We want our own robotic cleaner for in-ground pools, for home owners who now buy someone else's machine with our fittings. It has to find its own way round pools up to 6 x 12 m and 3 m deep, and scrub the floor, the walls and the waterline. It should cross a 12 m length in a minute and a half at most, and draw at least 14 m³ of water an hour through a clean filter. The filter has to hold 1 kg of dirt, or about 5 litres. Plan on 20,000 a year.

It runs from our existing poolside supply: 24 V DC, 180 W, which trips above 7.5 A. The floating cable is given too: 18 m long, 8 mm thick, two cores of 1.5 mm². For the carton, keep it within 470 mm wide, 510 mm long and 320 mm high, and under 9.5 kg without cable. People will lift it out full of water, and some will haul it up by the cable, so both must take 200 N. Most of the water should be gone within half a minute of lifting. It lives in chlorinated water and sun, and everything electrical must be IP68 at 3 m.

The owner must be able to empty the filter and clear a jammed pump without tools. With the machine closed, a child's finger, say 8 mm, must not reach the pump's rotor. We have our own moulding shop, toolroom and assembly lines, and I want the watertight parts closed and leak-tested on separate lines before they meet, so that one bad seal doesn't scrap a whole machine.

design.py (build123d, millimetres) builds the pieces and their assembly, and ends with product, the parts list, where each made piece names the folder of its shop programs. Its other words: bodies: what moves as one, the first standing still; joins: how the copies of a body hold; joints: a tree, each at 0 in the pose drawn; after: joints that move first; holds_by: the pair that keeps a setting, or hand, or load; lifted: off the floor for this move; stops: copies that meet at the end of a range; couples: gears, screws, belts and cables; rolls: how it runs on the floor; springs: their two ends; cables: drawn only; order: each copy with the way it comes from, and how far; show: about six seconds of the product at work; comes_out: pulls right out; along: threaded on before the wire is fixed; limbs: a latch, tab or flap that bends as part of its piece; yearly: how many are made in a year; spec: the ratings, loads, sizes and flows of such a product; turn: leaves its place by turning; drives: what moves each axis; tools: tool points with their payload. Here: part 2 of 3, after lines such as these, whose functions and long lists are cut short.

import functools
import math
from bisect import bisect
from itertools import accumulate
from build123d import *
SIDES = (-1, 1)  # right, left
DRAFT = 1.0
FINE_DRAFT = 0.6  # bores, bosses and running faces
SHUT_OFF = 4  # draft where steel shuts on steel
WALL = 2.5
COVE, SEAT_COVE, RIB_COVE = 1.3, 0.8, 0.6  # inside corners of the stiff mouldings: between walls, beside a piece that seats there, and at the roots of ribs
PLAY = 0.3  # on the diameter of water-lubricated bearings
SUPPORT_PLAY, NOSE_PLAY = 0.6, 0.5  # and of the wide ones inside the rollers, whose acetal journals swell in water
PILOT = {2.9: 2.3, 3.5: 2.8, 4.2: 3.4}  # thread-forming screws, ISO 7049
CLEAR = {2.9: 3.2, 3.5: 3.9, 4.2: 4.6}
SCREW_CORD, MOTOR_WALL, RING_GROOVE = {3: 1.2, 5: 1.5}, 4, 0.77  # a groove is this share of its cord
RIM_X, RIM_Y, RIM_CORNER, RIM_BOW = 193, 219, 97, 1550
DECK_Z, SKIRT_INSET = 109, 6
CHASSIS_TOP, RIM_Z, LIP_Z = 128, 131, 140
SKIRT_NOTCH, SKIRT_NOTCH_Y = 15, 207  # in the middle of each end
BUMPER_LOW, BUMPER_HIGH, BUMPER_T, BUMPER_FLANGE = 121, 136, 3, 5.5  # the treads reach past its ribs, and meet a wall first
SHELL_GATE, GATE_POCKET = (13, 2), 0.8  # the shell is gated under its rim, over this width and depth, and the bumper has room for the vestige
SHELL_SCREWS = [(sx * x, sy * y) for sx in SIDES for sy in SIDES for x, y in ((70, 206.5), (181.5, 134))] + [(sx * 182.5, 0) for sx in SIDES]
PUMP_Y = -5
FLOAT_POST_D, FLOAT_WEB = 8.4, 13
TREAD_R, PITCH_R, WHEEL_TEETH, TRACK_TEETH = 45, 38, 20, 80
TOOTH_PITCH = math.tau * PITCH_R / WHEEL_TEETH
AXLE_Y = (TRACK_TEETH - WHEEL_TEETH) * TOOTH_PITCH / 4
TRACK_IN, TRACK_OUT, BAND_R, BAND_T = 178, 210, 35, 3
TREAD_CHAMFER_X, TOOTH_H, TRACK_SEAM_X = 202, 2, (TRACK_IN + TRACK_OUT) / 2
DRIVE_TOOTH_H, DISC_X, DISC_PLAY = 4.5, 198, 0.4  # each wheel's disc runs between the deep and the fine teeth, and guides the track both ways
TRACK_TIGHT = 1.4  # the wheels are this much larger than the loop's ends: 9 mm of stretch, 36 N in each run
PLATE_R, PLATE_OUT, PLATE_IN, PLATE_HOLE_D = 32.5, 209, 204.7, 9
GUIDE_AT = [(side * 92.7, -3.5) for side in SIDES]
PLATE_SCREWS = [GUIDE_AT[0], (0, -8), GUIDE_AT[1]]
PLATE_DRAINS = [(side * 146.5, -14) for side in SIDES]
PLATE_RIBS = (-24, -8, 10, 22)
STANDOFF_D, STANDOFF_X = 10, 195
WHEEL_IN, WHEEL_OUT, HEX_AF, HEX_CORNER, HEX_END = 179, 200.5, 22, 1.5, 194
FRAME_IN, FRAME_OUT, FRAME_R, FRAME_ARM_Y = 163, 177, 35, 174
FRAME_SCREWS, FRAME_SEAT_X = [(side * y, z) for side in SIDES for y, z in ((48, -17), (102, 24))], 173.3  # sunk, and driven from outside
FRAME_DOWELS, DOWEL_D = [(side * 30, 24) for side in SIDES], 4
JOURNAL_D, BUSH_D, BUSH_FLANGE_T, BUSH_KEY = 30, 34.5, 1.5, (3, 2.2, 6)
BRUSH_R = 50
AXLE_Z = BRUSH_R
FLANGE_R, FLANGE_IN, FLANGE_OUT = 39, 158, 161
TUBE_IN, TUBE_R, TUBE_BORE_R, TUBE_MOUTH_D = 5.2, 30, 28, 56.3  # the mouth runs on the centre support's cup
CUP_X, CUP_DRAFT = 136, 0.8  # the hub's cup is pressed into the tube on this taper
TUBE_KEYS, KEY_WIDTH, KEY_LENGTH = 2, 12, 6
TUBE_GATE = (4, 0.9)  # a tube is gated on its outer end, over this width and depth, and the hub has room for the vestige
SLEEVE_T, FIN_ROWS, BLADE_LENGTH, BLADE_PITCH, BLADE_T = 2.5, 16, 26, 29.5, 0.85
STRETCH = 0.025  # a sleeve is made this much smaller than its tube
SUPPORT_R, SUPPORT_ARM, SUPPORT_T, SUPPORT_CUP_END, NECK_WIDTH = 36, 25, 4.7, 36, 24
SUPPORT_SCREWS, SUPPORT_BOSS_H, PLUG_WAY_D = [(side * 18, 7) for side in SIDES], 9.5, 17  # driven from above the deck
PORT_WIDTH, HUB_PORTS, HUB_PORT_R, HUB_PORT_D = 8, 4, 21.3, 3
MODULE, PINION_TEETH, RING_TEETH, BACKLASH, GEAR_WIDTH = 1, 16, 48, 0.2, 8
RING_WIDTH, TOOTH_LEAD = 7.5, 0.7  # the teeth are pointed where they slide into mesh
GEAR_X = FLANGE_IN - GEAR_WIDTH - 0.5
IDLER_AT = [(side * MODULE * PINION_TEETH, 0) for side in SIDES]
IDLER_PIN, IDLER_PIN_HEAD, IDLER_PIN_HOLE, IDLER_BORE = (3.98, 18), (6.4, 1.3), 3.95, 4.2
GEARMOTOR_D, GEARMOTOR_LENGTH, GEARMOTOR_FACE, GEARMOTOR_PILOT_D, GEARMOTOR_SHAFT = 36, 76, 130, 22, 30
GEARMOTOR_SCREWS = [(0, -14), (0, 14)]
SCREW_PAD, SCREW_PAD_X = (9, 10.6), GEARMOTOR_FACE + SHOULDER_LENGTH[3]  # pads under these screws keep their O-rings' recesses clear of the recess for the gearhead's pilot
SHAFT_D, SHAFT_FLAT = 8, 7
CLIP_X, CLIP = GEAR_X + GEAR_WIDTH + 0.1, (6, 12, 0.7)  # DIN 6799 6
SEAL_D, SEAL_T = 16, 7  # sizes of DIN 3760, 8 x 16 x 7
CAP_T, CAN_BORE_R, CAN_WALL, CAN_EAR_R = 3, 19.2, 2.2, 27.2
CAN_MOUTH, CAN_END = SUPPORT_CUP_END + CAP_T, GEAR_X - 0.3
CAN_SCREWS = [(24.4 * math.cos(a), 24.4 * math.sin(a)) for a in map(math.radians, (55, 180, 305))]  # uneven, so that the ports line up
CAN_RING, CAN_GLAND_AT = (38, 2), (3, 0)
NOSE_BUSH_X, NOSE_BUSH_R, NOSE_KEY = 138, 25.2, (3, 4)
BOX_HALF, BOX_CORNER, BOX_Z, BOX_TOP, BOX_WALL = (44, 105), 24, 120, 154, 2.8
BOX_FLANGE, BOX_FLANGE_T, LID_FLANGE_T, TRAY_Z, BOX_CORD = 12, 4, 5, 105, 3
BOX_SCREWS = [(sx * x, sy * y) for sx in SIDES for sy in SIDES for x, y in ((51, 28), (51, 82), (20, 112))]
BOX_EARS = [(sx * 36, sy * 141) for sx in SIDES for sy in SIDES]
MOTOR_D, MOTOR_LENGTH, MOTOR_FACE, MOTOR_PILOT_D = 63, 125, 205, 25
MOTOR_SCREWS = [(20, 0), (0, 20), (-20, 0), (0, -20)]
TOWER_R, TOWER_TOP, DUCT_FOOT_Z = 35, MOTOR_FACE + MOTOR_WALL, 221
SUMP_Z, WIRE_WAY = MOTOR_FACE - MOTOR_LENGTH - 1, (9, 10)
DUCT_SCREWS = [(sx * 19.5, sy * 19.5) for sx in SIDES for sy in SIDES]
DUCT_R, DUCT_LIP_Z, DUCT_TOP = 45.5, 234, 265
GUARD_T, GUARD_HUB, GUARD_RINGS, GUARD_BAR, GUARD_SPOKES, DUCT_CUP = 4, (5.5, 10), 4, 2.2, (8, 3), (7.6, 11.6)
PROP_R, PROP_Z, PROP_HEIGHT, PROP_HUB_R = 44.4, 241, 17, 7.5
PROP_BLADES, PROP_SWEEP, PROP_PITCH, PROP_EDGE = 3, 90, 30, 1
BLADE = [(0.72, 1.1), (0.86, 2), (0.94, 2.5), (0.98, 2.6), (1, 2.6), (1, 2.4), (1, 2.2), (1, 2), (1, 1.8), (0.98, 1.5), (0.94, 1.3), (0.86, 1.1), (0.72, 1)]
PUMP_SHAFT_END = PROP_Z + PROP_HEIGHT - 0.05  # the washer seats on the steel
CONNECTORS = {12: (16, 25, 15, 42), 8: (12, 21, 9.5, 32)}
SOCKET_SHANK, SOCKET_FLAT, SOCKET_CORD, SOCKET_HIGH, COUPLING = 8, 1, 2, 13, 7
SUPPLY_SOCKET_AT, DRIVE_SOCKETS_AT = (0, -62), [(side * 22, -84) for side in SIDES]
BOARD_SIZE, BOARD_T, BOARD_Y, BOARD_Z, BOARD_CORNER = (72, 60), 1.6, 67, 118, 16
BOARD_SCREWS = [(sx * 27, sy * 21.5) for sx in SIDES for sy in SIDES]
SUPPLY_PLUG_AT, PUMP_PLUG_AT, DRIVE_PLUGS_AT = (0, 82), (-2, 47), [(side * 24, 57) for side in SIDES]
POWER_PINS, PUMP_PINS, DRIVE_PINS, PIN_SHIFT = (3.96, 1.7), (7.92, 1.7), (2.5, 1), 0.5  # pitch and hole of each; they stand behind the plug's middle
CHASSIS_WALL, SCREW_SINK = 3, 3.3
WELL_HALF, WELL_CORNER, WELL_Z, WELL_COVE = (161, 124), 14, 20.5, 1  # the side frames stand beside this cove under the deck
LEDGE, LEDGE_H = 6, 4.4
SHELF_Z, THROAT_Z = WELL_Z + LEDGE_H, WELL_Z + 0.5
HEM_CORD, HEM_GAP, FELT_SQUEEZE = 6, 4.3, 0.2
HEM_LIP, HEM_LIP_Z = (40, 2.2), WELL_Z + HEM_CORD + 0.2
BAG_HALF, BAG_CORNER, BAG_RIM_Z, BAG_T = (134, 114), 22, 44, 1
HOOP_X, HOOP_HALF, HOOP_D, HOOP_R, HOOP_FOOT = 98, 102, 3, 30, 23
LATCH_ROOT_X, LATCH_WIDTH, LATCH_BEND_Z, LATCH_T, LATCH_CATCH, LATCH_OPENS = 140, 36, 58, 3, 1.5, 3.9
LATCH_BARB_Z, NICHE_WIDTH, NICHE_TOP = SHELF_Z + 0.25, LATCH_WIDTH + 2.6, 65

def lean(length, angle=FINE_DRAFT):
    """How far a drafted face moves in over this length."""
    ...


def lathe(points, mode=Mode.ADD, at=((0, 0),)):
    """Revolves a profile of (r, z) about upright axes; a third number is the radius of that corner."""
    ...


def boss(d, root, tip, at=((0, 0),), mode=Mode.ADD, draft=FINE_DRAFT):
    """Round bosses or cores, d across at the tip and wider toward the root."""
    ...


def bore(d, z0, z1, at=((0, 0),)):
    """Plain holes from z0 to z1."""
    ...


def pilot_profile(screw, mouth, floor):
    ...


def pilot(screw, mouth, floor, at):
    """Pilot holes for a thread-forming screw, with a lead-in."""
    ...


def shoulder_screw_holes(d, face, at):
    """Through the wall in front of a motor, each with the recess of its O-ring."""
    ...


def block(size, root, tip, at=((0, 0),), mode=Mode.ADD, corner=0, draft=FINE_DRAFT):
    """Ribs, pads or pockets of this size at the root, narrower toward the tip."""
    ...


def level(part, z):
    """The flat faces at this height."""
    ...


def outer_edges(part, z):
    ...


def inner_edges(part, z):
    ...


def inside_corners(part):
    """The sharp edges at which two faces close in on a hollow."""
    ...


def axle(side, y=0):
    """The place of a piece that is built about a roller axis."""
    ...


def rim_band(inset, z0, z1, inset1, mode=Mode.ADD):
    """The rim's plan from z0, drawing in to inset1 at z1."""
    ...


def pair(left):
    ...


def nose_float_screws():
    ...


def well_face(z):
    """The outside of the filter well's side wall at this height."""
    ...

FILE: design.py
def well(inset, root, tip, mode):
    more = lean(root - WELL_Z) - inset
    block([2 * (half + more) for half in WELL_HALF], root, tip, mode=mode, corner=WELL_CORNER + more)


def niches():
    """The room of each latch: open to the side, and walled off from the well, so that no water passes the bag by."""
    back = LATCH_ROOT_X - 0.5
    foot = SHELF_Z + lean(WELL_HALF[0] - CHASSIS_WALL - LEDGE - back)
    with BuildPart() as part:
        with BuildSketch(Plane.YZ.offset(back)):
            with Locations((0, (foot + NICHE_TOP) / 2)):
                Rectangle(NICHE_WIDTH, NICHE_TOP - foot)
        extrude(amount=RIM_X / 2, taper=-FINE_DRAFT)
        fillet([edge for edge in part.edges() if edge.center().Z > foot + 1 and edge.center().X < RIM_X], 1)
    return pair(part.part)


def support_screws():
    return [(sx * x, sy * AXLE_Y + y) for sx in SIDES for sy in SIDES for y, x in SUPPORT_SCREWS]


def pump_screws():
    return [(x, y + PUMP_Y) for x, y in BOX_EARS]


def frame_bosses():
    """What the left side frame is screwed to, built about the middle of its axles."""
    end = FRAME_SEAT_X - WALL
    with BuildPart() as part:
        boss(8.6, WELL_HALF[0] - 1, end, FRAME_SCREWS)
    with BuildPart() as holes:
        lathe(pilot_profile(4.2, end, WELL_HALF[0] - 1.3), at=FRAME_SCREWS)
        boss(DOWEL_D + 0.15, end, WELL_HALF[0] - 5, FRAME_DOWELS, draft=0)
    return part.part, holes.part


def bag_plan(out, root, tip, mode=Mode.ADD, draft=DRAFT):
    """The plan of the bag's inside, this much larger."""
    block([2 * (half + out) for half in BAG_HALF], root, tip, mode=mode, corner=BAG_CORNER + out, draft=draft)


def make_chassis():
    floor, throat = DECK_Z + CHASSIS_WALL, BAG_T - FELT_SQUEEZE
    hood, ledge, wall = BAG_HALF[0] + BAG_T + 1, WELL_HALF[0] - CHASSIS_WALL - LEDGE, WELL_HALF[0] - 1
    with BuildPart() as part:
        rim_band(0, CHASSIS_TOP, BUMPER_LOW, 0.3)
        rim_band(0.3, BUMPER_LOW, DECK_Z, SKIRT_INSET)
        well(0, DECK_Z, WELL_Z, Mode.ADD)
        fillet(inner_edges(part, DECK_Z), WELL_COVE)
        notches = [(0, side * RIM_Y) for side in SIDES]
        with BuildPart(mode=Mode.SUBTRACT) as tray:
            rim_band(CHASSIS_WALL, CHASSIS_TOP, BUMPER_LOW + 0.5, CHASSIS_WALL + 0.3)
            rim_band(CHASSIS_WALL + 0.3, BUMPER_LOW + 0.5, floor, SKIRT_INSET + 1.9)
            fillet(outer_edges(tray, floor), COVE)
            block((SKIRT_NOTCH + 2 * WALL, 2 * (RIM_Y - SKIRT_NOTCH_Y + WALL)), floor, BUMPER_LOW + WALL - 1, notches, Mode.SUBTRACT, draft=DRAFT)
        block((SKIRT_NOTCH, 2 * (RIM_Y - SKIRT_NOTCH_Y)), DECK_Z, BUMPER_LOW - 1, notches, Mode.SUBTRACT, draft=DRAFT)
        well(CHASSIS_WALL, floor, SHELF_Z + WALL, Mode.SUBTRACT)
        well(CHASSIS_WALL, WELL_Z, SHELF_Z, Mode.SUBTRACT)
        bag_plan(throat + WALL, SHELF_Z, THROAT_Z)
        fillet(outer_edges(part, SHELF_Z + WALL) + outer_edges(part, SHELF_Z) + inner_edges(part, SHELF_Z), COVE)
        fillet(inner_edges(part, floor), CHASSIS_WALL)
        bag_plan(throat + lean(SHELF_Z - THROAT_Z), THROAT_Z, SHELF_Z + WALL, Mode.SUBTRACT, FINE_DRAFT)
        bag_plan(throat + 1, THROAT_Z, THROAT_Z + 1.5, Mode.SUBTRACT, 40)
        with BuildPart(mode=Mode.PRIVATE) as cover:
            block((wall - hood, NICHE_WIDTH + 2 * CHASSIS_WALL), SHELF_Z + WALL, NICHE_TOP + CHASSIS_WALL, [((wall + hood) / 2, 0)])
            fillet([edge for edge in cover.edges() if edge.center().Z > SHELF_Z + 2 * WALL and edge.center().X < wall - 1], CHASSIS_WALL)
        add(pair(cover.part))
        block((wall - ledge, NICHE_WIDTH + 2 * CHASSIS_WALL), SHELF_Z, WELL_Z, [(side * (wall + ledge) / 2, 0) for side in SIDES])
        fillet([edge for edge in inside_corners(part) if abs(edge.center().Y) < NICHE_WIDTH and SHELF_Z + 1 < edge.center().Z < DECK_Z], SEAT_COVE)
        block((ledge - LATCH_ROOT_X + 0.5, NICHE_WIDTH), SHELF_Z, SHELF_Z + 1, [(side * (ledge + LATCH_ROOT_X - 0.5) / 2, 0) for side in SIDES], Mode.SUBTRACT, draft=0)
        add(niches(), mode=Mode.SUBTRACT)
        boss(FLOAT_POST_D, floor, floor + FLOAT_WEB, nose_float_screws())
        pilot(4.2, floor + FLOAT_WEB, floor - 0.5, nose_float_screws())
        boss(8, floor, RIM_Z, SHELL_SCREWS)
        boss(11.5, floor, floor + SCREW_SINK, SHELL_SCREWS)
        boss(CLEAR[3.5], RIM_Z, DECK_Z + SCREW_SINK, SHELL_SCREWS, Mode.SUBTRACT)
        boss(7, DECK_Z, DECK_Z + SCREW_SINK, SHELL_SCREWS, Mode.SUBTRACT)
        bore(CLEAR[3.5], DECK_Z, floor, support_screws())
        bore(PLUG_WAY_D, DECK_Z, floor, [(0, -AXLE_Y)])  # for the drives' plugs; the supports' feet shut it
        boss(9, floor, BOX_Z, pump_screws())
        pilot(4.2, BOX_Z, DECK_Z + 1.4, pump_screws())
        block((2 * SUPPORT_T + 0.5, NECK_WIDTH + 0.5), DECK_Z, floor, [(0, side * AXLE_Y) for side in SIDES], Mode.SUBTRACT, draft=DRAFT)
        bosses, holes = frame_bosses()
        add([axle(side) * bosses for side in SIDES])
        fillet(part.edges(Select.NEW), WELL_COVE)
        add([axle(side) * holes for side in SIDES], mode=Mode.SUBTRACT)
    return part.part


# ---------------------------------------------------------------- running gear


def frame_outline(inset, z):
    """The side frame seen from the side: round ends about the axles, and arms up to the deck."""
    deck = DECK_Z - AXLE_Z
    with BuildSketch(Plane.XY.offset(z), mode=Mode.PRIVATE) as outline:
        SlotCenterToCenter(2 * AXLE_Y, 2 * (FRAME_R - inset))
        Rectangle(2 * (FRAME_ARM_Y - inset), deck - inset, align=(Align.CENTER, Align.MIN))
        fillet([v for v in outline.vertices() if abs(abs(v.X) - FRAME_ARM_Y + inset) < 0.01 and v.Y > FRAME_R + 5], 7.5 - inset)
    with BuildSketch(Plane.XY.offset(z), mode=Mode.PRIVATE) as blended:
        add(outline.sketch_local)
        r, turn = FRAME_R - inset, math.acos((FRAME_ARM_Y + 12 - AXLE_Y) / (FRAME_R + 12))
        for side in SIDES:
            centre = Vector(side * (FRAME_ARM_Y + 12), (FRAME_R + 12) * math.sin(turn))
            Polygon(*[(side * AXLE_Y, 0), (centre.X, centre.Y), (side * (FRAME_ARM_Y - 10), centre.Y), (side * (FRAME_ARM_Y - 10), 0)][::side], align=None)
            with Locations(centre):
                Circle(12 + inset, mode=Mode.SUBTRACT)
    return blended.sketch


def make_side_frame():
    inside, axles = FRAME_OUT - WALL, [(side * AXLE_Y, 0) for side in SIDES]
    with BuildPart() as part:
        extrude(frame_outline(0, FRAME_IN), FRAME_OUT - FRAME_IN, taper=DRAFT)
        fillet(part.edges().group_by(Axis.Z)[-1], 3.5)
        extrude(frame_outline(WALL, FRAME_IN), inside - FRAME_IN, taper=DRAFT, mode=Mode.SUBTRACT)
        boss(BUSH_D + 2 * WALL, inside, FRAME_IN, axles)
        fillet(outer_edges(part, inside) + inner_edges(part, inside), COVE)
        block((1.8, 2 * FRAME_R + 21), inside + 0.1, FRAME_IN + 1, [(side * y, 12) for side in SIDES for y in (15, 75, 135)])
        boss(13.4, inside, FRAME_SEAT_X - WALL, FRAME_SCREWS)
        boss(STANDOFF_D, FRAME_OUT, STANDOFF_X, PLATE_SCREWS)
        fillet(inside_corners(part), RIB_COVE)
        lathe([(0, FRAME_IN), (BUSH_D / 2 - lean(FRAME_OUT - FRAME_IN), FRAME_IN), (BUSH_D / 2, FRAME_OUT), (0, FRAME_OUT)], Mode.SUBTRACT, axles)
        block((BUSH_KEY[0] + 0.2, BUSH_KEY[1] + 0.3), FRAME_OUT, FRAME_OUT - BUSH_KEY[2] - 0.3, [(y, BUSH_D / 2) for y, _ in axles], Mode.SUBTRACT)
        boss(8.8, FRAME_OUT, FRAME_SEAT_X, FRAME_SCREWS, Mode.SUBTRACT)
        bore(CLEAR[4.2], FRAME_SEAT_X - WALL, FRAME_SEAT_X, FRAME_SCREWS)
        for y, z in FRAME_DOWELS:
            boss(DOWEL_D, inside, well_face(AXLE_Z + z) - CHASSIS_WALL + 0.2, [(y, z)], draft=0.5)
        boss(STANDOFF_D + 4, FRAME_OUT, WHEEL_IN - 0.3, GUIDE_AT)
        pilot(4.2, STANDOFF_X, FRAME_OUT, PLATE_SCREWS)
    return part.part


def make_side_plate():
    inside, seat = PLATE_OUT - WALL, STANDOFF_X + WALL
    with BuildPart() as part:
        with BuildSketch(Plane.XY.offset(PLATE_IN)):
            SlotCenterToCenter(2 * AXLE_Y, 2 * PLATE_R)
        extrude(amount=PLATE_OUT - PLATE_IN, taper=2)
        fillet(part.edges().group_by(Axis.Z)[-1], 1)
        with BuildSketch(Plane.XY.offset(PLATE_IN)):
            SlotCenterToCenter(2 * AXLE_Y, 2 * (PLATE_R - WALL))
        extrude(amount=inside - PLATE_IN, taper=2, mode=Mode.SUBTRACT)
        for z in PLATE_RIBS:
            block((2 * (AXLE_Y + math.sqrt((PLATE_R - WALL / 2) ** 2 - z * z)) - 1, 1.5), inside, WHEEL_OUT + 0.8, [(0, z)])
        boss(PLATE_HOLE_D + 4.4, inside, STANDOFF_X, PLATE_SCREWS)
        boss(PLATE_HOLE_D + 4, inside, WHEEL_OUT + 1, PLATE_DRAINS)
        boss(PLATE_HOLE_D - 0.2, PLATE_OUT, seat, PLATE_SCREWS, Mode.SUBTRACT)
        boss(PLATE_HOLE_D - 0.2, PLATE_OUT, WHEEL_OUT + 1, PLATE_DRAINS, Mode.SUBTRACT)
        bore(CLEAR[4.2], STANDOFF_X, seat, PLATE_SCREWS)
    return part.part


def track_place(run):
    """On the pitch line, this far round from the start of the upper run: x along it, y outward."""
    straight, bend = 2 * AXLE_Y, math.pi * PITCH_R
    half, run = divmod(run, straight + bend)
    turn = max(run - straight, 0) / PITCH_R
    return Rot(0, 0, 180 * half) * Pos(min(run, straight) - AXLE_Y, 0) * Rot(0, 0, -math.degrees(turn)) * Pos(0, PITCH_R)


def make_track():
    inner, outer, top = BAND_R - PITCH_R, BAND_R + BAND_T - PITCH_R, TREAD_R - PITCH_R
    seam = (TRACK_SEAM_X - 0.4, TRACK_SEAM_X + 0.4)
    with BuildPart() as lug:
        for z, half, high in ((TRACK_IN + 1.5, 1.8, outer + 0.8), (TRACK_IN + 5, 2.3, top), (seam[0], 2.4, top), (TRACK_SEAM_X, 2.5, top + 0.1), (seam[1], 2.4, top), (TREAD_CHAMFER_X, 2.3, top), (TRACK_OUT - 4.5, 1.6, outer + 2.6), (TRACK_OUT - 2.5, 1.6, outer + 0.6)):
            root = half + 0.06 * (high - outer + 1)
            with BuildSketch(Plane.XY.offset(z)):
                Polygon((-root, outer - 1), (root, outer - 1), (half, high), (-half, high), align=None)
        loft(ruled=True)
    with BuildPart() as tooth:
        for z0, z1, root, high in ((TRACK_IN + 0.5, DISC_X - DISC_PLAY, 2.6, DRIVE_TOOTH_H), (WHEEL_OUT + DISC_PLAY, TRACK_OUT - 0.5, 2, TOOTH_H)):
            with BuildSketch(Plane.XY.offset(z0)):
                tip = root - 0.15 * (high + 1)
                Polygon((-root, inner + 1), (-tip, inner - high), (tip, inner - high), (root, inner + 1), align=None)
            extrude(amount=z1 - z0, dir=(0, 0, 1))
    with BuildPart() as part:
        for (z0, z1), proud in (((TRACK_IN, TRACK_OUT), 0), (seam, 0.1)):
            with BuildSketch(Plane.XY.offset(z0)):
                SlotCenterToCenter(2 * AXLE_Y, 2 * (BAND_R + BAND_T + proud))
                SlotCenterToCenter(2 * AXLE_Y, 2 * BAND_R, mode=Mode.SUBTRACT)
            extrude(amount=z1 - z0)
        add([track_place(k * TOOTH_PITCH) * lug.part for k in range(1, TRACK_TEETH, 2)])
        add([track_place(k * TOOTH_PITCH) * tooth.part for k in range(TRACK_TEETH)])
    return part.part


def hexagon(across_flats, root, tip, mode=Mode.ADD, draft=FINE_DRAFT, corner=0):
    with BuildSketch(Plane.XY.offset(root), mode=Mode.PRIVATE) as outline:
        RegularPolygon(across_flats / 2, 6, major_radius=False)
        if corner:
            fillet(outline.vertices(), corner)
    extrude(outline.sketch, tip - root, taper=draft, mode=mode)


def spokes(count, r0, r1, root, tip, thick=1.7, turn=0):
    """Radial ribs on a web."""
    with BuildPart(mode=Mode.PRIVATE) as rib:
        block((r1 - r0, thick), root, tip, [((r0 + r1) / 2, 0)])
    add([Rot(0, 0, turn + 360 * k / count) * rib.part for k in range(count)])


def make_track_wheel():
    web, r, drum = HEX_END + WALL, BAND_R + TRACK_TIGHT, BAND_R - DRIVE_TOOTH_H - 0.3
    with BuildPart() as part:
        lathe([(0, HEX_END), (drum - 2.3, HEX_END, COVE), (drum - 2.1, WHEEL_IN), (drum - lean(DISC_X - WHEEL_IN), WHEEL_IN), (drum, DISC_X, SEAT_COVE), (r + 3, DISC_X), (r + 3, WHEEL_OUT),
               (drum - 2.2, WHEEL_OUT), (drum - 2.3, web, COVE), (0, web)])
        boss(HEX_AF + 7.4, HEX_END, WHEEL_IN)
        fillet(inner_edges(part, HEX_END), COVE)
        spokes(WHEEL_TEETH, drum - 1.2, r + 1, DISC_X, WHEEL_IN, 3.6, 180 / WHEEL_TEETH)
        spokes(5, HEX_AF / 2 + 3, drum - 1.5, HEX_END, WHEEL_IN + 3)
        fillet([edge for edge in inside_corners(part) if edge.center().Z > WHEEL_IN + 4], RIB_COVE)
        lathe([(0, WHEEL_IN), (r - 0.05 - lean(DISC_X - WHEEL_IN), WHEEL_IN), (r, DISC_X), (r, WHEEL_OUT - 0.8), (r - 0.8, WHEEL_OUT), (0, WHEEL_OUT)], Mode.INTERSECT)
        with BuildPart(mode=Mode.SUBTRACT) as socket:
            hexagon(HEX_AF + 0.1, WHEEL_IN, HEX_END, corner=HEX_CORNER)
            fillet(outer_edges(socket, HEX_END), RIB_COVE)
        chamfer(level(part, WHEEL_IN).sort_by(SortBy.AREA)[0].inner_wires()[0].edges(), RIB_COVE)
        bore(CLEAR[4.2], HEX_END, web)
    return part.part


def make_guide_roller():
    r, end, web = BAND_R + TRACK_TIGHT - DRIVE_TOOTH_H + GUIDE_AT[0][1], STANDOFF_X - 0.3, WHEEL_IN + 7
    bore_r = (STANDOFF_D + PLAY) / 2
    with BuildPart() as part:
        lathe([(bore_r + lean(end - WHEEL_IN), WHEEL_IN), (bore_r + WALL, WHEEL_IN), (bore_r + WALL + 0.15, web, COVE), (r - WALL - 0.1, web, COVE), (r - WALL, WHEEL_IN), (r, WHEEL_IN), (r - lean(WHEEL_OUT - WHEEL_IN), WHEEL_OUT),
               (r - WALL + 0.05, WHEEL_OUT), (r - WALL - 0.1, web + WALL, COVE), (bore_r + WALL + 0.15, web + WALL, COVE), (bore_r + WALL, end), (bore_r, end)])
    return part.part


def make_axle_bush():
    start, end, r = FRAME_IN - 0.3, FRAME_OUT + BUSH_FLANGE_T, BUSH_D / 2 + 0.045
    with BuildPart() as part:
        lathe([((JOURNAL_D + PLAY) / 2, start + 0.5), ((JOURNAL_D + PLAY) / 2 + 0.4, start), (r - 0.6, start), (r - lean(FRAME_OUT - start - 0.5), start + 0.5), (r, FRAME_OUT), (r + 3, FRAME_OUT), (r + 3, end),
               ((JOURNAL_D + PLAY) / 2 - lean(end - start - 0.5), end)])
        block(BUSH_KEY[:2], FRAME_OUT, FRAME_OUT - BUSH_KEY[2], [(0, BUSH_D / 2)])
    return part.part


def gear_outline(teeth, tip_r, root_r, thicken, turn=0):
    """Involute teeth of 20 degrees, the first on x if turn is 0."""
    pitch_r = MODULE * teeth / 2
    base_r = pitch_r * math.cos(math.radians(20))
    involute = lambda r: math.tan(a := math.acos(min(base_r / r, 1))) - a
    half = lambda r: (math.pi * MODULE / 2 + thicken) / (2 * pitch_r) + involute(pitch_r) - involute(r)
    start = max(base_r, root_r)
    at = lambda r, side, step=0: Vector(r, 0).rotate(Axis.Z, turn + 360 * step / teeth + side * math.degrees(half(r)))
    with BuildLine(mode=Mode.PRIVATE) as tooth:
        for side in SIDES:
            ThreePointArc(at(start, side), at((start + tip_r) / 2, side), at(tip_r, side))
            if root_r < start:
                Line(at(root_r, side), at(start, side))
        Line(at(tip_r, -1), at(tip_r, 1))
        Line(at(root_r, 1), at(root_r, -1, 1))
    return Face(Wire([edge.rotate(Axis.Z, 360 * k / teeth) for k in range(teeth) for edge in tooth.edges()]))


def tube_keys(width, r0, mode):
    with BuildPart(mode=Mode.PRIVATE) as key:
        block((TUBE_R + 1 - r0, width), FLANGE_IN, FLANGE_IN - KEY_LENGTH, [((TUBE_R + 1 + r0) / 2, 0)], draft=DRAFT)
        if mode == Mode.ADD:
            boss(2 * TUBE_R - 0.4, FLANGE_IN, FLANGE_IN - KEY_LENGTH, mode=Mode.INTERSECT)
    add([Rot(0, 0, 360 * k / TUBE_KEYS) * key.part for k in range(TUBE_KEYS)], mode=mode)


def make_roller_hub():
    """The brush's end disc."""
    cup, teeth, thrust, shoulder_x, ring_r = CUP_X, FLANGE_IN - RING_WIDTH, FRAME_IN - 0.6, WHEEL_IN - 0.2, MODULE * RING_TEETH / 2
    seat, journal, nose = TUBE_BORE_R + 0.02, JOURNAL_D / 2, NOSE_BUSH_R + NOSE_PLAY / 2
    with BuildPart() as part:
        lathe([(nose, teeth), (nose + lean(teeth - cup - 0.5), cup + 0.5), (nose + 0.65, cup), (seat - 0.8, cup), (seat - lean(FLANGE_IN - cup - 0.6, CUP_DRAFT), cup + 0.6), (seat, FLANGE_IN, SEAT_COVE),
               (FLANGE_R, FLANGE_IN), (FLANGE_R - 0.1, FLANGE_OUT), (journal + 3.5, FLANGE_OUT, COVE), (journal + 3, thrust), (journal, thrust, RIB_COVE), (journal - lean(shoulder_x - thrust - 0.5), shoulder_x - 0.5), (journal - 0.7, shoulder_x),
               (0, shoulder_x), (0, teeth)])
        fillet([e for e in part.edges().filter_by(GeomType.CIRCLE) if e.radius > FLANGE_R - 0.5 and e.center().Z > FLANGE_IN + 1], 2)
        hexagon(HEX_AF, shoulder_x, HEX_END, corner=HEX_CORNER)
        fillet(inner_edges(part, shoulder_x), RIB_COVE)
        chamfer(part.edges().group_by(Axis.Z)[-1], RIB_COVE)
        gaps = [Pos(0, 0, z) * gear_outline(RING_TEETH, ring_r + 1.25 * MODULE + more, ring_r - 0.7 * MODULE + more + lead, BACKLASH / 4 + 2.4 * more + lead)
                for z, more, lead in ((teeth, lean(RING_WIDTH, 0.7), 0.25), (teeth + TOOTH_LEAD, lean(RING_WIDTH - TOOTH_LEAD, 0.7), 0), (FLANGE_IN, 0, 0))]
        loft(gaps, ruled=True, mode=Mode.SUBTRACT)
        lathe([(0, FLANGE_IN), (journal - 2.5, FLANGE_IN), (journal - 2.8, shoulder_x - 2.8, COVE), (HEX_AF / 2 - 2.3, shoulder_x - 2.8), (HEX_AF / 2 - 2.5, HEX_END - 3, COVE), (4.5, HEX_END - 3, COVE),
               (4.35, shoulder_x + 1), (0, shoulder_x + 1)], Mode.SUBTRACT)
        pilot(4.2, HEX_END, shoulder_x + 3, [(0, 0)])
        bore(HUB_PORT_D, FLANGE_IN, FLANGE_OUT, [tuple(place.position)[:2] for place in PolarLocations(HUB_PORT_R, HUB_PORTS, 45)])
        block((TUBE_GATE[0] + 3, TUBE_GATE[1] + 1.3), FLANGE_IN, FLANGE_IN + GATE_POCKET, [(0, side * (TUBE_R + 0.1)) for side in SIDES], Mode.SUBTRACT, 0.5, DRAFT)
        tube_keys(KEY_WIDTH - 0.15, TUBE_BORE_R - 1, Mode.ADD)
    return part.part


def make_roller_tube():
    middle, mouth = (TUBE_IN + FLANGE_IN) / 2, TUBE_MOUTH_D / 2
    seat = lambda x: (TUBE_BORE_R - lean(FLANGE_IN - x, CUP_DRAFT), x)
    with BuildPart() as part:
        lathe([(mouth + 0.5, TUBE_IN), (TUBE_R - 0.4, TUBE_IN), (TUBE_R, TUBE_IN + 0.4), (TUBE_R, FLANGE_IN), (TUBE_BORE_R + SEAT_COVE, FLANGE_IN), seat(FLANGE_IN - SEAT_COVE), seat(CUP_X),
               (seat(CUP_X)[0] - lean(CUP_X - middle), middle), (mouth - lean(SUPPORT_CUP_END - TUBE_IN - 0.5), SUPPORT_CUP_END), (mouth, TUBE_IN + 0.5)])
        tube_keys(KEY_WIDTH, TUBE_BORE_R - 2, Mode.SUBTRACT)
    return part.part


def make_brush_sleeve():
    middle, inner, base = (TUBE_IN + FLANGE_IN) / 2, TUBE_R * (1 - STRETCH), TUBE_R * (1 - STRETCH) + SLEEVE_T

    def blade(length, tip, turn):
        with BuildPart() as one:
            block((length, BLADE_T + 2 * lean(BRUSH_R - TUBE_R)), base - 1.7, tip)
        return Rot(0, 90, 0) * Rot(0, 0, turn) * one.part

    wide, cross, slant = blade(BLADE_LENGTH, BRUSH_R, 0), [blade(7, BRUSH_R - 3.5, s * 60) for s in SIDES], [blade(19, BRUSH_R - 0.6, s * 35) for s in SIDES]
    with BuildPart() as part:
        lathe([(inner, TUBE_IN + 0.4), (base, TUBE_IN + 0.4), (base, FLANGE_IN - 0.3), (inner, FLANGE_IN - 0.3)])
        fins = []
        for row in range(FIN_ROWS):
            turn, count = Rot(0, 0, 360 * row / FIN_ROWS), 5 - row % 2
            places = [middle + (k - (count - 1) / 2) * BLADE_PITCH for k in range(count)]
            fins += [turn * Pos(0, 0, z) * wide for z in places]
            fins += [turn * Rot(0, 0, 180 / FIN_ROWS) * Pos(0, 0, z) * cross[row % 2] for z in places]
            if row % 2:
                fins += [turn * Pos(0, 0, middle + side * 2.28 * BLADE_PITCH) * slant[side > 0] for side in SIDES]
        add(fins)
    return part.part


def flood_ports(r, root, tip):
    """Notches at the top and the bottom of a rim, from this radius outward."""
    block((PORT_WIDTH, 8), root, tip, [(0, side * (r + 4)) for side in SIDES], Mode.SUBTRACT, 1.5)


def support_pilots(beyond=0):
    """Down through the two bosses of a support's foot."""
    with BuildPart() as hole:
        lathe(pilot_profile(3.5, 0, -SUPPORT_BOSS_H))
        if beyond:
            boss(PILOT[3.5] + 1, beyond, 0, draft=0)
    return [Plane((y, DECK_Z - AXLE_Z, x), z_dir=(0, 1, 0)) * hole.part for y, x in SUPPORT_SCREWS]


def make_centre_support():
    """One half of the thin plate between the brushes. Its cup."""
    deck, web, journal = DECK_Z - AXLE_Z, SUPPORT_T - 2.2, (TUBE_MOUTH_D - SUPPORT_PLAY) / 2
    with BuildPart() as part:
        for inset, start, high, mode in ((0, SUPPORT_T, -SUPPORT_T, Mode.ADD), (2.2, 0, web, Mode.SUBTRACT)):
            with BuildSketch(Plane.XY.offset(start)):
                Circle(SUPPORT_R - inset)
                Rectangle(2 * (SUPPORT_ARM - inset), deck - inset, align=(Align.CENTER, Align.MIN))
                Rectangle(NECK_WIDTH - 2 * inset, deck + CHASSIS_WALL + inset, align=(Align.CENTER, Align.MIN))
            extrude(amount=high, taper=DRAFT, mode=mode)
        fillet([edge for edge in outer_edges(part, web) if edge.center().Y < deck + CHASSIS_WALL - 0.5], COVE)
        block((PORT_WIDTH, 8), 0, 1.2, [(0, -SUPPORT_R)], Mode.SUBTRACT)
        lathe([(0, SUPPORT_T), (journal, SUPPORT_T), (journal - lean(SUPPORT_CUP_END - SUPPORT_T - 0.6), SUPPORT_CUP_END - 0.6), (journal - 0.8, SUPPORT_CUP_END), (0, SUPPORT_CUP_END)])
        fillet(inner_edges(part, SUPPORT_T), SEAT_COVE)
        boss(2 * (journal - 2.7), web, SUPPORT_CUP_END - WALL, mode=Mode.SUBTRACT)
        fillet(outer_edges(part, SUPPORT_CUP_END - WALL) + inner_edges(part, web), COVE)
        boss(5.8, SUPPORT_CUP_END - 1, SUPPORT_CUP_END - 12, CAN_SCREWS)
        pilot(2.9, SUPPORT_CUP_END, SUPPORT_CUP_END - 10.5, CAN_SCREWS)
        bore(30, SUPPORT_CUP_END - WALL, SUPPORT_CUP_END)
        flood_ports(journal - 6 - COVE, SUPPORT_CUP_END, SUPPORT_CUP_END - WALL)
        reach = SUPPORT_SCREWS[0][1] + 3.8
        block((2 * SUPPORT_ARM - 0.2, 3.1), SUPPORT_T, reach + 4, [(0, deck - 1.55)], draft=0.5)
        block((7.2, SUPPORT_BOSS_H - 1), SUPPORT_T, reach, [(y, deck - (SUPPORT_BOSS_H + 1) / 2) for y, _ in SUPPORT_SCREWS])
        add(support_pilots(), mode=Mode.SUBTRACT)
    return part.part


# ---------------------------------------------------------------- track drives


def can_outside(x):
    return CAN_BORE_R + CAN_WALL - lean(x - CAN_MOUTH)


def nose_seat(x):
    return can_outside(x) - 0.5


def can_seat():
    """Floor and mouth of the seat for a drive's two seals."""
    return CAN_END - 1.2 - 2 * SEAL_T, CAN_END - 0.8

def make_drive_can():
    nose, ears, (seals, lip) = GEARMOTOR_FACE + MOTOR_WALL, CAN_MOUTH + 4, can_seat()
    with BuildPart() as part:
        lathe([(CAN_BORE_R, CAN_MOUTH), (CAN_EAR_R, CAN_MOUTH), (CAN_EAR_R - 0.1, ears), (can_outside(ears), ears, COVE), (can_outside(NOSE_BUSH_X), NOSE_BUSH_X), (nose_seat(NOSE_BUSH_X), NOSE_BUSH_X), (nose_seat(lip - 0.4), lip - 0.4),
               (nose_seat(lip) - 0.4, lip), (nose_seat(lip) - 1.5, lip), (nose_seat(lip) - 1.7, nose, RIB_COVE), (SEAL_D / 2 + 2, nose, RIB_COVE), (SEAL_D / 2 + 1.85, lip), (SEAL_D / 2 + 0.4, lip), (SEAL_D / 2, lip - 0.4), (SEAL_D / 2, seals),
               (SHAFT_D / 2 + 1.5, seals), (SHAFT_D / 2 + 1.5, GEARMOTOR_FACE + 2.2), (GEARMOTOR_PILOT_D / 2 + 0.05, GEARMOTOR_FACE + 2.2), (GEARMOTOR_PILOT_D / 2 + 0.1, GEARMOTOR_FACE), (CAN_BORE_R - lean(GEARMOTOR_FACE - CAN_MOUTH), GEARMOTOR_FACE, RIB_COVE)])
        block(SCREW_PAD, nose, SCREW_PAD_X, GEARMOTOR_SCREWS, draft=DRAFT)
        fillet([edge for edge in inside_corners(part) if abs(edge.center().Z - SCREW_PAD_X) < 0.01], RIB_COVE)
        block((NOSE_KEY[0] + 0.25, 5), CAN_END, CAN_END - NOSE_KEY[1] - 0.5, [(0, nose_seat(lip) - 1)], Mode.SUBTRACT)
        boss(7, nose, CAN_END, IDLER_AT)
        boss(3, CAN_END, nose, IDLER_AT, Mode.SUBTRACT)
        bore(IDLER_PIN_HOLE, idler_pin_x(), CAN_END, IDLER_AT)
        shoulder_screw_holes(3, GEARMOTOR_FACE, GEARMOTOR_SCREWS)
        bore(CLEAR[2.9], CAN_MOUTH, ears, CAN_SCREWS)
        boss(5.7, ears + COVE, ears, CAN_SCREWS, Mode.SUBTRACT, DRAFT)  # seats of the heads
        flood_ports(CAN_EAR_R - 3.6, ears, CAN_MOUTH)
    return part.part


def idler_pin_x():
    return GEAR_X + GEAR_WIDTH - IDLER_PIN[1]


def make_drive_cap():
    groove, spigot = CAN_MOUTH - RING_GROOVE * CAN_RING[1], CAN_RING[0] / 2
    with BuildPart() as part:
        lathe([(0, SUPPORT_CUP_END), (13, SUPPORT_CUP_END), (13.1, SUPPORT_CUP_END - 2), (14.6, SUPPORT_CUP_END - 2), (14.9, SUPPORT_CUP_END), (CAN_EAR_R, SUPPORT_CUP_END), (CAN_EAR_R - 0.1, CAN_MOUTH), (spigot + 2.7, CAN_MOUTH),
               (spigot + 2.65, groove), (spigot, groove), (spigot - 0.05, CAN_MOUTH + 3.5), (spigot - 0.5, CAN_MOUTH + 4), (spigot - 2, CAN_MOUTH + 4), (spigot - 2.1, CAN_MOUTH), (0, CAN_MOUTH)])
        bore(CLEAR[2.9], SUPPORT_CUP_END, CAN_MOUTH, CAN_SCREWS)
        bore(12.2, SUPPORT_CUP_END, CAN_MOUTH, [CAN_GLAND_AT])  # M12 gland
        flood_ports(CAN_EAR_R - 3.6, CAN_MOUTH, SUPPORT_CUP_END)
    return part.part


def make_nose_bush():
    """Keyed to the can, and shut in between its shoulder and the idlers."""
    end = CAN_END - 0.2
    inner, outer = nose_seat(NOSE_BUSH_X) - 0.03, NOSE_BUSH_R + lean(FLANGE_IN - RING_WIDTH - NOSE_BUSH_X)
    with BuildPart() as part:
        lathe([(inner, NOSE_BUSH_X), (inner + 1.6, NOSE_BUSH_X), (inner + 1.7, end - 1.8), (outer - 1.8, end - 1.8), (outer - 1.7, NOSE_BUSH_X), (outer, NOSE_BUSH_X), (outer - lean(end - NOSE_BUSH_X), end - 0.5), (outer - 0.6, end),
               (inner - lean(end - NOSE_BUSH_X), end)])
        block((NOSE_KEY[0], 2.4), end, end - NOSE_KEY[1], [(0, inner - 0.4)])
    return part.part


def flat_shaft(z0, z1, more=0, mode=Mode.ADD, draft=0):
    """A motor shaft's end with its flat."""
    with BuildSketch(Plane.XY.offset(z0), mode=Mode.PRIVATE) as section:
        Circle((SHAFT_D + more) / 2)
        with Locations((SHAFT_FLAT - SHAFT_D / 2 + more / 2, 0)):
            Rectangle(SHAFT_D, SHAFT_D, align=(Align.MIN, Align.CENTER), mode=Mode.SUBTRACT)
    extrude(section.sketch, z1 - z0, taper=draft, mode=mode)


def shaft_lead_ins(shoulder, end):
    """Chamfers on a motor shaft's end and on the step behind its flat. It passes the seals' lips in a thin fitting sleeve."""
    r = SHAFT_D / 2
    lathe([(r - 0.5, end), (r, end - 1), (r + 1, end - 1), (r + 1, end)], Mode.SUBTRACT)
    with BuildPart(mode=Mode.SUBTRACT):
        lathe([(r - 0.3, shoulder), (r, shoulder - 0.6), (r + 1, shoulder - 0.6), (r + 1, shoulder)])
        block((2, SHAFT_D), shoulder - 1, shoulder, [(SHAFT_FLAT - r + 1, 0)], Mode.INTERSECT, draft=0)


def small_gear(z, turn=0, lead=0):
    """The outline of pinion and idlers; a lead thins and shortens the teeth."""
    pitch_r = MODULE * PINION_TEETH / 2
    return Pos(0, 0, z) * gear_outline(PINION_TEETH, pitch_r + MODULE - lead, pitch_r - 1.25 * MODULE, -BACKLASH / 2 - lead, turn)


def make_pinion():
    with BuildPart() as part:
        extrude(small_gear(GEAR_X, 180 / PINION_TEETH), GEAR_WIDTH, dir=(0, 0, 1))
        flat_shaft(GEAR_X, GEAR_X + GEAR_WIDTH, 0.06, Mode.SUBTRACT)
        flat_shaft(GEAR_X, GEAR_X + 0.3, 0.66, Mode.SUBTRACT, 45)
    return part.part


def make_idler():
    with BuildPart() as part:
        face = GEAR_X + GEAR_WIDTH
        loft([small_gear(z, lead=lead) for z, lead in ((GEAR_X, 0.6), (GEAR_X + TOOTH_LEAD, 0), (face - TOOTH_LEAD, 0), (face, 0.6))], ruled=True)
        bore(IDLER_BORE, GEAR_X, face)
        boss(IDLER_PIN_HEAD[0] + 0.6, face, face - IDLER_PIN_HEAD[1] - 0.2, mode=Mode.SUBTRACT)
    return part.part


def idler_pin_profile():
    """A headed pin, knurled where it is pressed into the can."""
    r, length, head_r, neck = IDLER_PIN[0] / 2, IDLER_PIN[1], IDLER_PIN_HEAD[0] / 2, IDLER_PIN[1] - IDLER_PIN_HEAD[1]
    return [(0, 0), (r - 0.3, 0), (r, 0.6), (r, neck - 0.2), (r + 0.2, neck), (head_r - 0.2, neck), (head_r, neck + 0.2), (head_r, length - 0.3), (head_r - 0.3, length), (0, length)]


def make_idler_pin():
    with BuildPart() as part:
        lathe(idler_pin_profile())
    return part.part


def make_gearmotor():
    back = GEARMOTOR_FACE - GEARMOTOR_LENGTH
    with BuildPart() as part:
        r, joint = GEARMOTOR_D / 2, GEARMOTOR_FACE - 26
        lathe([(0, back), (r - 1.2, back), (r - 0.2, back + 1), (r - 0.2, joint), (r, joint), (r, GEARMOTOR_FACE - 0.5), (r - 0.5, GEARMOTOR_FACE), (GEARMOTOR_PILOT_D / 2, GEARMOTOR_FACE), (GEARMOTOR_PILOT_D / 2, GEARMOTOR_FACE + 2), (0, GEARMOTOR_FACE + 2)])
        block((8, 14), back, back - 4, [CAN_GLAND_AT], draft=0)  # its two terminals
        bore(SHAFT_D + 0.1, GEARMOTOR_FACE - 12, GEARMOTOR_FACE + 2)
        bore(3, GEARMOTOR_FACE - 7, GEARMOTOR_FACE, GEARMOTOR_SCREWS)
    return part.part


def make_gearmotor_shaft():
    with BuildPart() as part:
        boss(SHAFT_D, GEARMOTOR_FACE - 11.9, GEAR_X, draft=0)
        flat_shaft(GEAR_X, GEARMOTOR_FACE + GEARMOTOR_SHAFT)
        shaft_lead_ins(GEAR_X, GEARMOTOR_FACE + GEARMOTOR_SHAFT)
        groove, end = CLIP[0] / 2 - 0.02, CLIP_X + CLIP[2] + 0.05
        lathe([(groove, CLIP_X), (SHAFT_D, CLIP_X), (SHAFT_D, end), (groove, end)], Mode.SUBTRACT)
    return part.part


# ---------------------------------------------------------------- pump; built about the propeller's axis


def box_band(out, root, tip, mode=Mode.ADD, draft=DRAFT):
    """The motor box's plan, this far outside its wall."""
    block([2 * (half + out) for half in BOX_HALF], root, tip, mode=mode, corner=BOX_CORNER + out, draft=draft)


def pump_seat():
    """Floor and mouth of the seat for the pump's two seals."""
    return TOWER_TOP + 0.5, TOWER_TOP + 1 + 2 * SEAL_T


def socket_shank(size, play=0):
    """A socket's panel thread, with the flat that keeps it from turning."""
    r = CONNECTORS[size][0] / 2 + play
    with BuildPart() as part:
        boss(2 * r, 0, -SOCKET_SHANK, draft=0)
        block((2 * r, 2 * SOCKET_FLAT), 0, -SOCKET_SHANK, [(0, r)], Mode.SUBTRACT, draft=0)
    return part.part


def make_pump_housing():
    flange, (seals, lip) = BOX_Z + BOX_FLANGE_T, pump_seat()
    with BuildPart() as part:
        box_band(0, BOX_Z, BOX_TOP)
        fillet(part.edges().group_by(Axis.Z)[-1], 4.5)
        box_band(BOX_FLANGE, BOX_Z, flange)
        boss(2 * TOWER_R, BOX_TOP, TOWER_TOP, draft=DRAFT)
        boss(SEAL_D + 5, TOWER_TOP, lip)
        fillet([edge for z in (flange, BOX_TOP, TOWER_TOP) for edge in inner_edges(part, z)], COVE)
        fillet(outer_edges(part, TOWER_TOP), WALL)
        for x, y in BOX_EARS:
            root = math.copysign(BOX_HALF[1] - 12, y)
            block((15, abs(y - root) + 7), BOX_Z, flange, [(x, (y + root + math.copysign(7, y)) / 2)], corner=5, draft=DRAFT)
            block((2, abs(y - root) - 4), flange, flange + 8, [(x - math.copysign(5.8, x), (y + root - math.copysign(4, y)) / 2)])
        boss(8, flange, BOX_Z + 14, BOX_SCREWS)
        boss(8, TOWER_TOP, DUCT_FOOT_Z, DUCT_SCREWS)
        box_band(-BOX_WALL, BOX_Z, BOX_TOP - BOX_WALL, Mode.SUBTRACT)
        boss(MOTOR_D + 1, BOX_TOP - BOX_WALL, MOTOR_FACE, mode=Mode.SUBTRACT, draft=DRAFT)
        fillet(outer_edges(part, BOX_TOP - BOX_WALL) + outer_edges(part, MOTOR_FACE), COVE)
        fillet(inner_edges(part, BOX_TOP - BOX_WALL), COVE + BOX_WALL)
        lathe([(0, MOTOR_FACE), (MOTOR_PILOT_D / 2 + 0.1, MOTOR_FACE), (MOTOR_PILOT_D / 2 + 0.05, MOTOR_FACE + 2.1), (SHAFT_D / 2 + 1.5, MOTOR_FACE + 2.1), (SHAFT_D / 2 + 1.5, seals), (SEAL_D / 2, seals),
               (SEAL_D / 2, lip - 0.4), (SEAL_D / 2 + 0.4, lip), (0, lip)], Mode.SUBTRACT)
        pilot(3.5, BOX_Z, BOX_Z + 12, BOX_SCREWS)
        pilot(3.5, DUCT_FOOT_Z, TOWER_TOP + 0.5, DUCT_SCREWS)
        shoulder_screw_holes(5, MOTOR_FACE, MOTOR_SCREWS)
        bore(CLEAR[4.2], BOX_Z, flange, BOX_EARS)
        for size, places in ((12, [SUPPLY_SOCKET_AT]), (8, DRIVE_SOCKETS_AT)):
            add([Pos(x, y, BOX_TOP) * socket_shank(size, 0.1) for x, y in places], mode=Mode.SUBTRACT)
    return part.part


def board_screws():
    return [(x, y + BOARD_Y) for x, y in BOARD_SCREWS]


def make_pump_lid():
    under, groove = BOX_Z - LID_FLANGE_T, BOX_Z - RING_GROOVE * BOX_CORD
    with BuildPart() as part:
        box_band(BOX_FLANGE, BOX_Z, under)
        box_band(-BOX_WALL + 0.3, under, TRAY_Z)
        fillet(part.edges().group_by(Axis.Z)[0], 3.5)
        box_band(-BOX_WALL - 0.2, BOX_Z, BOX_Z + 2, draft=6)
        box_band(-5, BOX_Z + 2, TRAY_Z + WALL, Mode.SUBTRACT)
        fillet(inner_edges(part, under) + outer_edges(part, TRAY_Z + WALL), COVE)
        for grow, root, mode in ((WALL, TRAY_Z, Mode.ADD), (0, TRAY_Z + WALL, Mode.SUBTRACT)):  # the sump lies close round the motor, and passes its heat to the water
            boss(MOTOR_D + 1 + 2 * grow, root, SUMP_Z - grow, mode=mode, draft=DRAFT)
            block([size + 2 * grow for size in WIRE_WAY], root, SUMP_Z - grow, [(0, MOTOR_D / 2 + 0.5)], mode, 2 + grow, DRAFT)
            fillet([edge for edge in part.edges(Select.NEW) if edge.bounding_box().size.Z > WALL], 2 if grow else 1.5)
        fillet(inner_edges(part, TRAY_Z) + outer_edges(part, SUMP_Z), COVE)
        fillet(inner_edges(part, TRAY_Z + WALL) + outer_edges(part, SUMP_Z - WALL), WALL)
        with BuildSketch(Plane.XY.offset(groove)):
            for out, mode in ((2.7, Mode.ADD), (-1.2, Mode.SUBTRACT)):
                RectangleRounded(*[2 * (half + out) for half in BOX_HALF], BOX_CORNER + out, mode=mode)
        extrude(amount=BOX_Z - groove, mode=Mode.SUBTRACT)
        boss(6.6, TRAY_Z + WALL, BOARD_Z, board_screws())
        pilot(2.9, BOARD_Z, TRAY_Z + WALL + 0.5, board_screws())
        bore(CLEAR[3.5], under, BOX_Z, BOX_SCREWS)
    return part.part


def cord_loop(halves, corner, out, d):
    """An endless cord that lies this far outside a rounded rectangle."""
    with BuildPart() as part:
        with BuildSketch(mode=Mode.PRIVATE) as plan:
            RectangleRounded(*[2 * (half + out) for half in halves], corner + out)
        path = plan.wire()
        with BuildSketch(Plane(path @ 0, z_dir=path % 0)):
            Circle(d / 2)
        sweep(path=path)
    return part.part


def make_box_ring():
    return cord_loop(BOX_HALF, BOX_CORNER, 0.5, BOX_CORD)


def make_duct():
    top_r, foot, guard = DUCT_R + lean(DUCT_TOP - DUCT_LIP_Z, DRAFT), DUCT_FOOT_Z + WALL, DUCT_LIP_Z + GUARD_T
    gap = (DUCT_R - GUARD_HUB[1] - GUARD_RINGS * GUARD_BAR) / (GUARD_RINGS + 1)
    starts = [GUARD_HUB[1] + gap + k * (gap + GUARD_BAR) for k in range(GUARD_RINGS)]
    narrow, cup_r = lean(GUARD_T), DUCT_CUP[1] / 2 + lean(DUCT_LIP_Z - DUCT_FOOT_Z)
    with BuildPart() as part:
        for r0, r1 in [GUARD_HUB, *[(r, r + GUARD_BAR) for r in starts]]:
            lathe([(r0, DUCT_LIP_Z), (r1, DUCT_LIP_Z), (r1 - narrow, guard), (r0 + narrow, guard)])
        spokes(GUARD_SPOKES[0], GUARD_HUB[1] - 1, DUCT_R + 1, DUCT_LIP_Z, guard, GUARD_SPOKES[1])
        lathe([(0, DUCT_FOOT_Z), (DUCT_CUP[1] / 2, DUCT_FOOT_Z), (cup_r, DUCT_LIP_Z), (cup_r - narrow, guard), (0, guard)], at=DUCT_SCREWS)
        boss(DUCT_CUP[0], guard, foot, DUCT_SCREWS, Mode.SUBTRACT)
        lathe([(DUCT_R, DUCT_LIP_Z), (DUCT_R + WALL - 0.8, DUCT_LIP_Z), (DUCT_R + WALL, DUCT_LIP_Z + 1), (top_r + WALL, DUCT_TOP), (top_r, DUCT_TOP)])
        bore(CLEAR[3.5], DUCT_FOOT_Z, foot, DUCT_SCREWS)
    return part.part


def blade_stations():
    """Along one blade: its angle, the radius of its edge, the height of its middle and its thickness. Left-handed, so that running tightens the screw."""
    return [(turn := PROP_SWEEP * k / (len(BLADE) - 1), PROP_R * share, PROP_Z + 3.2 + PROP_PITCH * turn / 360, t) for k, (share, t) in enumerate(BLADE)]


def make_propeller():
    with BuildPart() as blade:
        for turn, r, z, t in blade_stations():
            with BuildSketch(Plane.XZ.rotated((0, 0, -turn))):
                root, cheek = PROP_HUB_R - 1.5, PROP_HUB_R + 0.3  # under a blade the hub is drafted downward
                knee, edge = (2 * t + PROP_EDGE) / 6, PROP_EDGE / 2 - 0.02
                Polygon((root, PROP_Z), (cheek, PROP_Z), (cheek + lean(z - PROP_Z, DRAFT), z - t / 2), (r - 7, z - knee), (r, z - edge), (r, z + edge), (r - 7, z + knee), (root, z + t / 2 + 0.02), align=None)
        loft()
    with BuildPart() as part:
        boss(2 * PROP_HUB_R - 0.4, PROP_Z, PROP_Z + PROP_HEIGHT)
        add([Rot(0, 0, 360 * k / PROP_BLADES) * blade.part for k in range(PROP_BLADES)])
        for end in (PROP_Z, PROP_Z + PROP_HEIGHT):
            flat_shaft(PROP_Z + PROP_HEIGHT / 2, end, 0.02, Mode.SUBTRACT, -FINE_DRAFT)
    return part.part


def make_pump_motor():
    back, r = MOTOR_FACE - MOTOR_LENGTH, MOTOR_D / 2
    with BuildPart() as part:
        lathe([(0, back), (r - 2, back), (r, back + 2), (r, MOTOR_FACE - 1), (r - 1, MOTOR_FACE), (MOTOR_PILOT_D / 2, MOTOR_FACE), (MOTOR_PILOT_D / 2, MOTOR_FACE + 2), (0, MOTOR_FACE + 2)])
        bore(SHAFT_D + 0.1, MOTOR_FACE - 25, MOTOR_FACE + 2)
        bore(5, MOTOR_FACE - 9, MOTOR_FACE, MOTOR_SCREWS)
    return part.part


def make_pump_shaft():
    with BuildPart() as part:
        boss(SHAFT_D, MOTOR_FACE - 24.9, PROP_Z, draft=0)
        flat_shaft(PROP_Z, PUMP_SHAFT_END)
        shaft_lead_ins(PROP_Z, PUMP_SHAFT_END)
        bore(4, PUMP_SHAFT_END - 12, PUMP_SHAFT_END)
    return part.part


def make_board():
    with BuildPart() as part:
        with BuildSketch() as plan:
            Rectangle(*BOARD_SIZE)
            fillet(plan.vertices().group_by(Axis.Y)[-1], BOARD_CORNER)
        extrude(amount=BOARD_T)
        bore(CLEAR[2.9], 0, BOARD_T, BOARD_SCREWS)
        for (pitch, hole), plugs in ((POWER_PINS, [SUPPLY_PLUG_AT]), (PUMP_PINS, [PUMP_PLUG_AT]), (DRIVE_PINS, DRIVE_PLUGS_AT)):
            bore(hole, 0, BOARD_T, [(x + side * pitch / 2, y - BOARD_Y + PIN_SHIFT) for x, y in plugs for side in SIDES])
    return part.part


def make_plug(size):
    with BuildPart() as part:
        block(size[:2], 0, size[2], draft=0)
        block((size[0] / 2, 1.2), size[2] / 2, size[2], [(0, size[1] / 2 - 0.6)], Mode.SUBTRACT, draft=0)  # its key
    return part.part


# ---------------------------------------------------------------- bottom lid and filter


def latch_reach():
    """The outer face of a latch's free leg."""
    return WELL_HALF[0] - CHASSIS_WALL - LEDGE - 0.3


def latch_sides():
    """The room between a latch's side faces, which are drafted both ways from its barb; above it the mould shuts off along them."""
    half, barb = LATCH_WIDTH / 2, LATCH_BARB_Z
    top = half - lean(48, SHUT_OFF)
    with BuildPart() as part:
        with BuildSketch(Plane.YZ):
            Polygon((half - 0.2, barb - 12), (half, barb), (top, barb + 48), (-top, barb + 48), (-half, barb), (0.2 - half, barb - 12), align=None)
        extrude(amount=RIM_X)
    return part.part


def latch():
    """A hairpin spring with a barb and a finger tab."""
    outer, barb = latch_reach(), LATCH_BARB_Z
    middle, r = (LATCH_ROOT_X + outer) / 2, (outer - LATCH_ROOT_X) / 2 - 0.6
    with BuildPart() as part:
        with BuildSketch(Plane.XZ):
            with BuildLine():
                ThreePointArc((middle - r, LATCH_BEND_Z), (middle, LATCH_BEND_Z + r), (middle + r, LATCH_BEND_Z))
                Polyline((middle + r, LATCH_BEND_Z), (outer - 0.1, barb + 8), (outer + 0.3 + LATCH_CATCH, barb + 1.2), (outer + 0.3 + LATCH_CATCH, barb + 0.2), (outer, barb), (outer - 0.15, WELL_Z - 6), (outer - LATCH_T + 0.15, WELL_Z - 6), (middle + r - LATCH_T, LATCH_BEND_Z))
                ThreePointArc((middle + r - LATCH_T, LATCH_BEND_Z), (middle, LATCH_BEND_Z + r - LATCH_T), (middle - r + LATCH_T, LATCH_BEND_Z))
                Polyline((middle - r + LATCH_T, LATCH_BEND_Z), (LATCH_ROOT_X + LATCH_T, WELL_Z - WALL), (LATCH_ROOT_X, WELL_Z - WALL), (middle - r, LATCH_BEND_Z))
            make_face()
        extrude(amount=LATCH_WIDTH, both=True)
        add(latch_sides(), mode=Mode.INTERSECT)
    return part.part


def hoop_feet():
    return [(sx * HOOP_X, sy * HOOP_HALF) for sx in SIDES for sy in SIDES]


def hem_lips():
    """Where the lips stand on the rim's face: x along it, y outward."""
    half_x, half_y = (half - HEM_GAP - lean(HEM_LIP_Z - WELL_Z, DRAFT) for half in BAG_HALF)
    return [Rot(0, 0, turn + more) * Pos(x, out) for turn in (0, 180) for more, out, along in ((0, half_y, (-70, 0, 70)), (90, half_x, (-50, 50))) for x in along]


def lip_windows():
    """Under each lip, for the steel that forms it; they lie on the pool's side of the seal."""
    under, draft = WELL_Z - WALL, 3
    more = 2 * lean(HEM_LIP_Z - under, draft)
    with BuildPart() as window:
        block((HEM_LIP[0] + 0.6 + more, HEM_LIP[1] + 0.4 + more), under, HEM_LIP_Z, [(0, HEM_LIP[1] / 2 + 0.1)], draft=draft)
    return [place * window.part for place in hem_lips()]
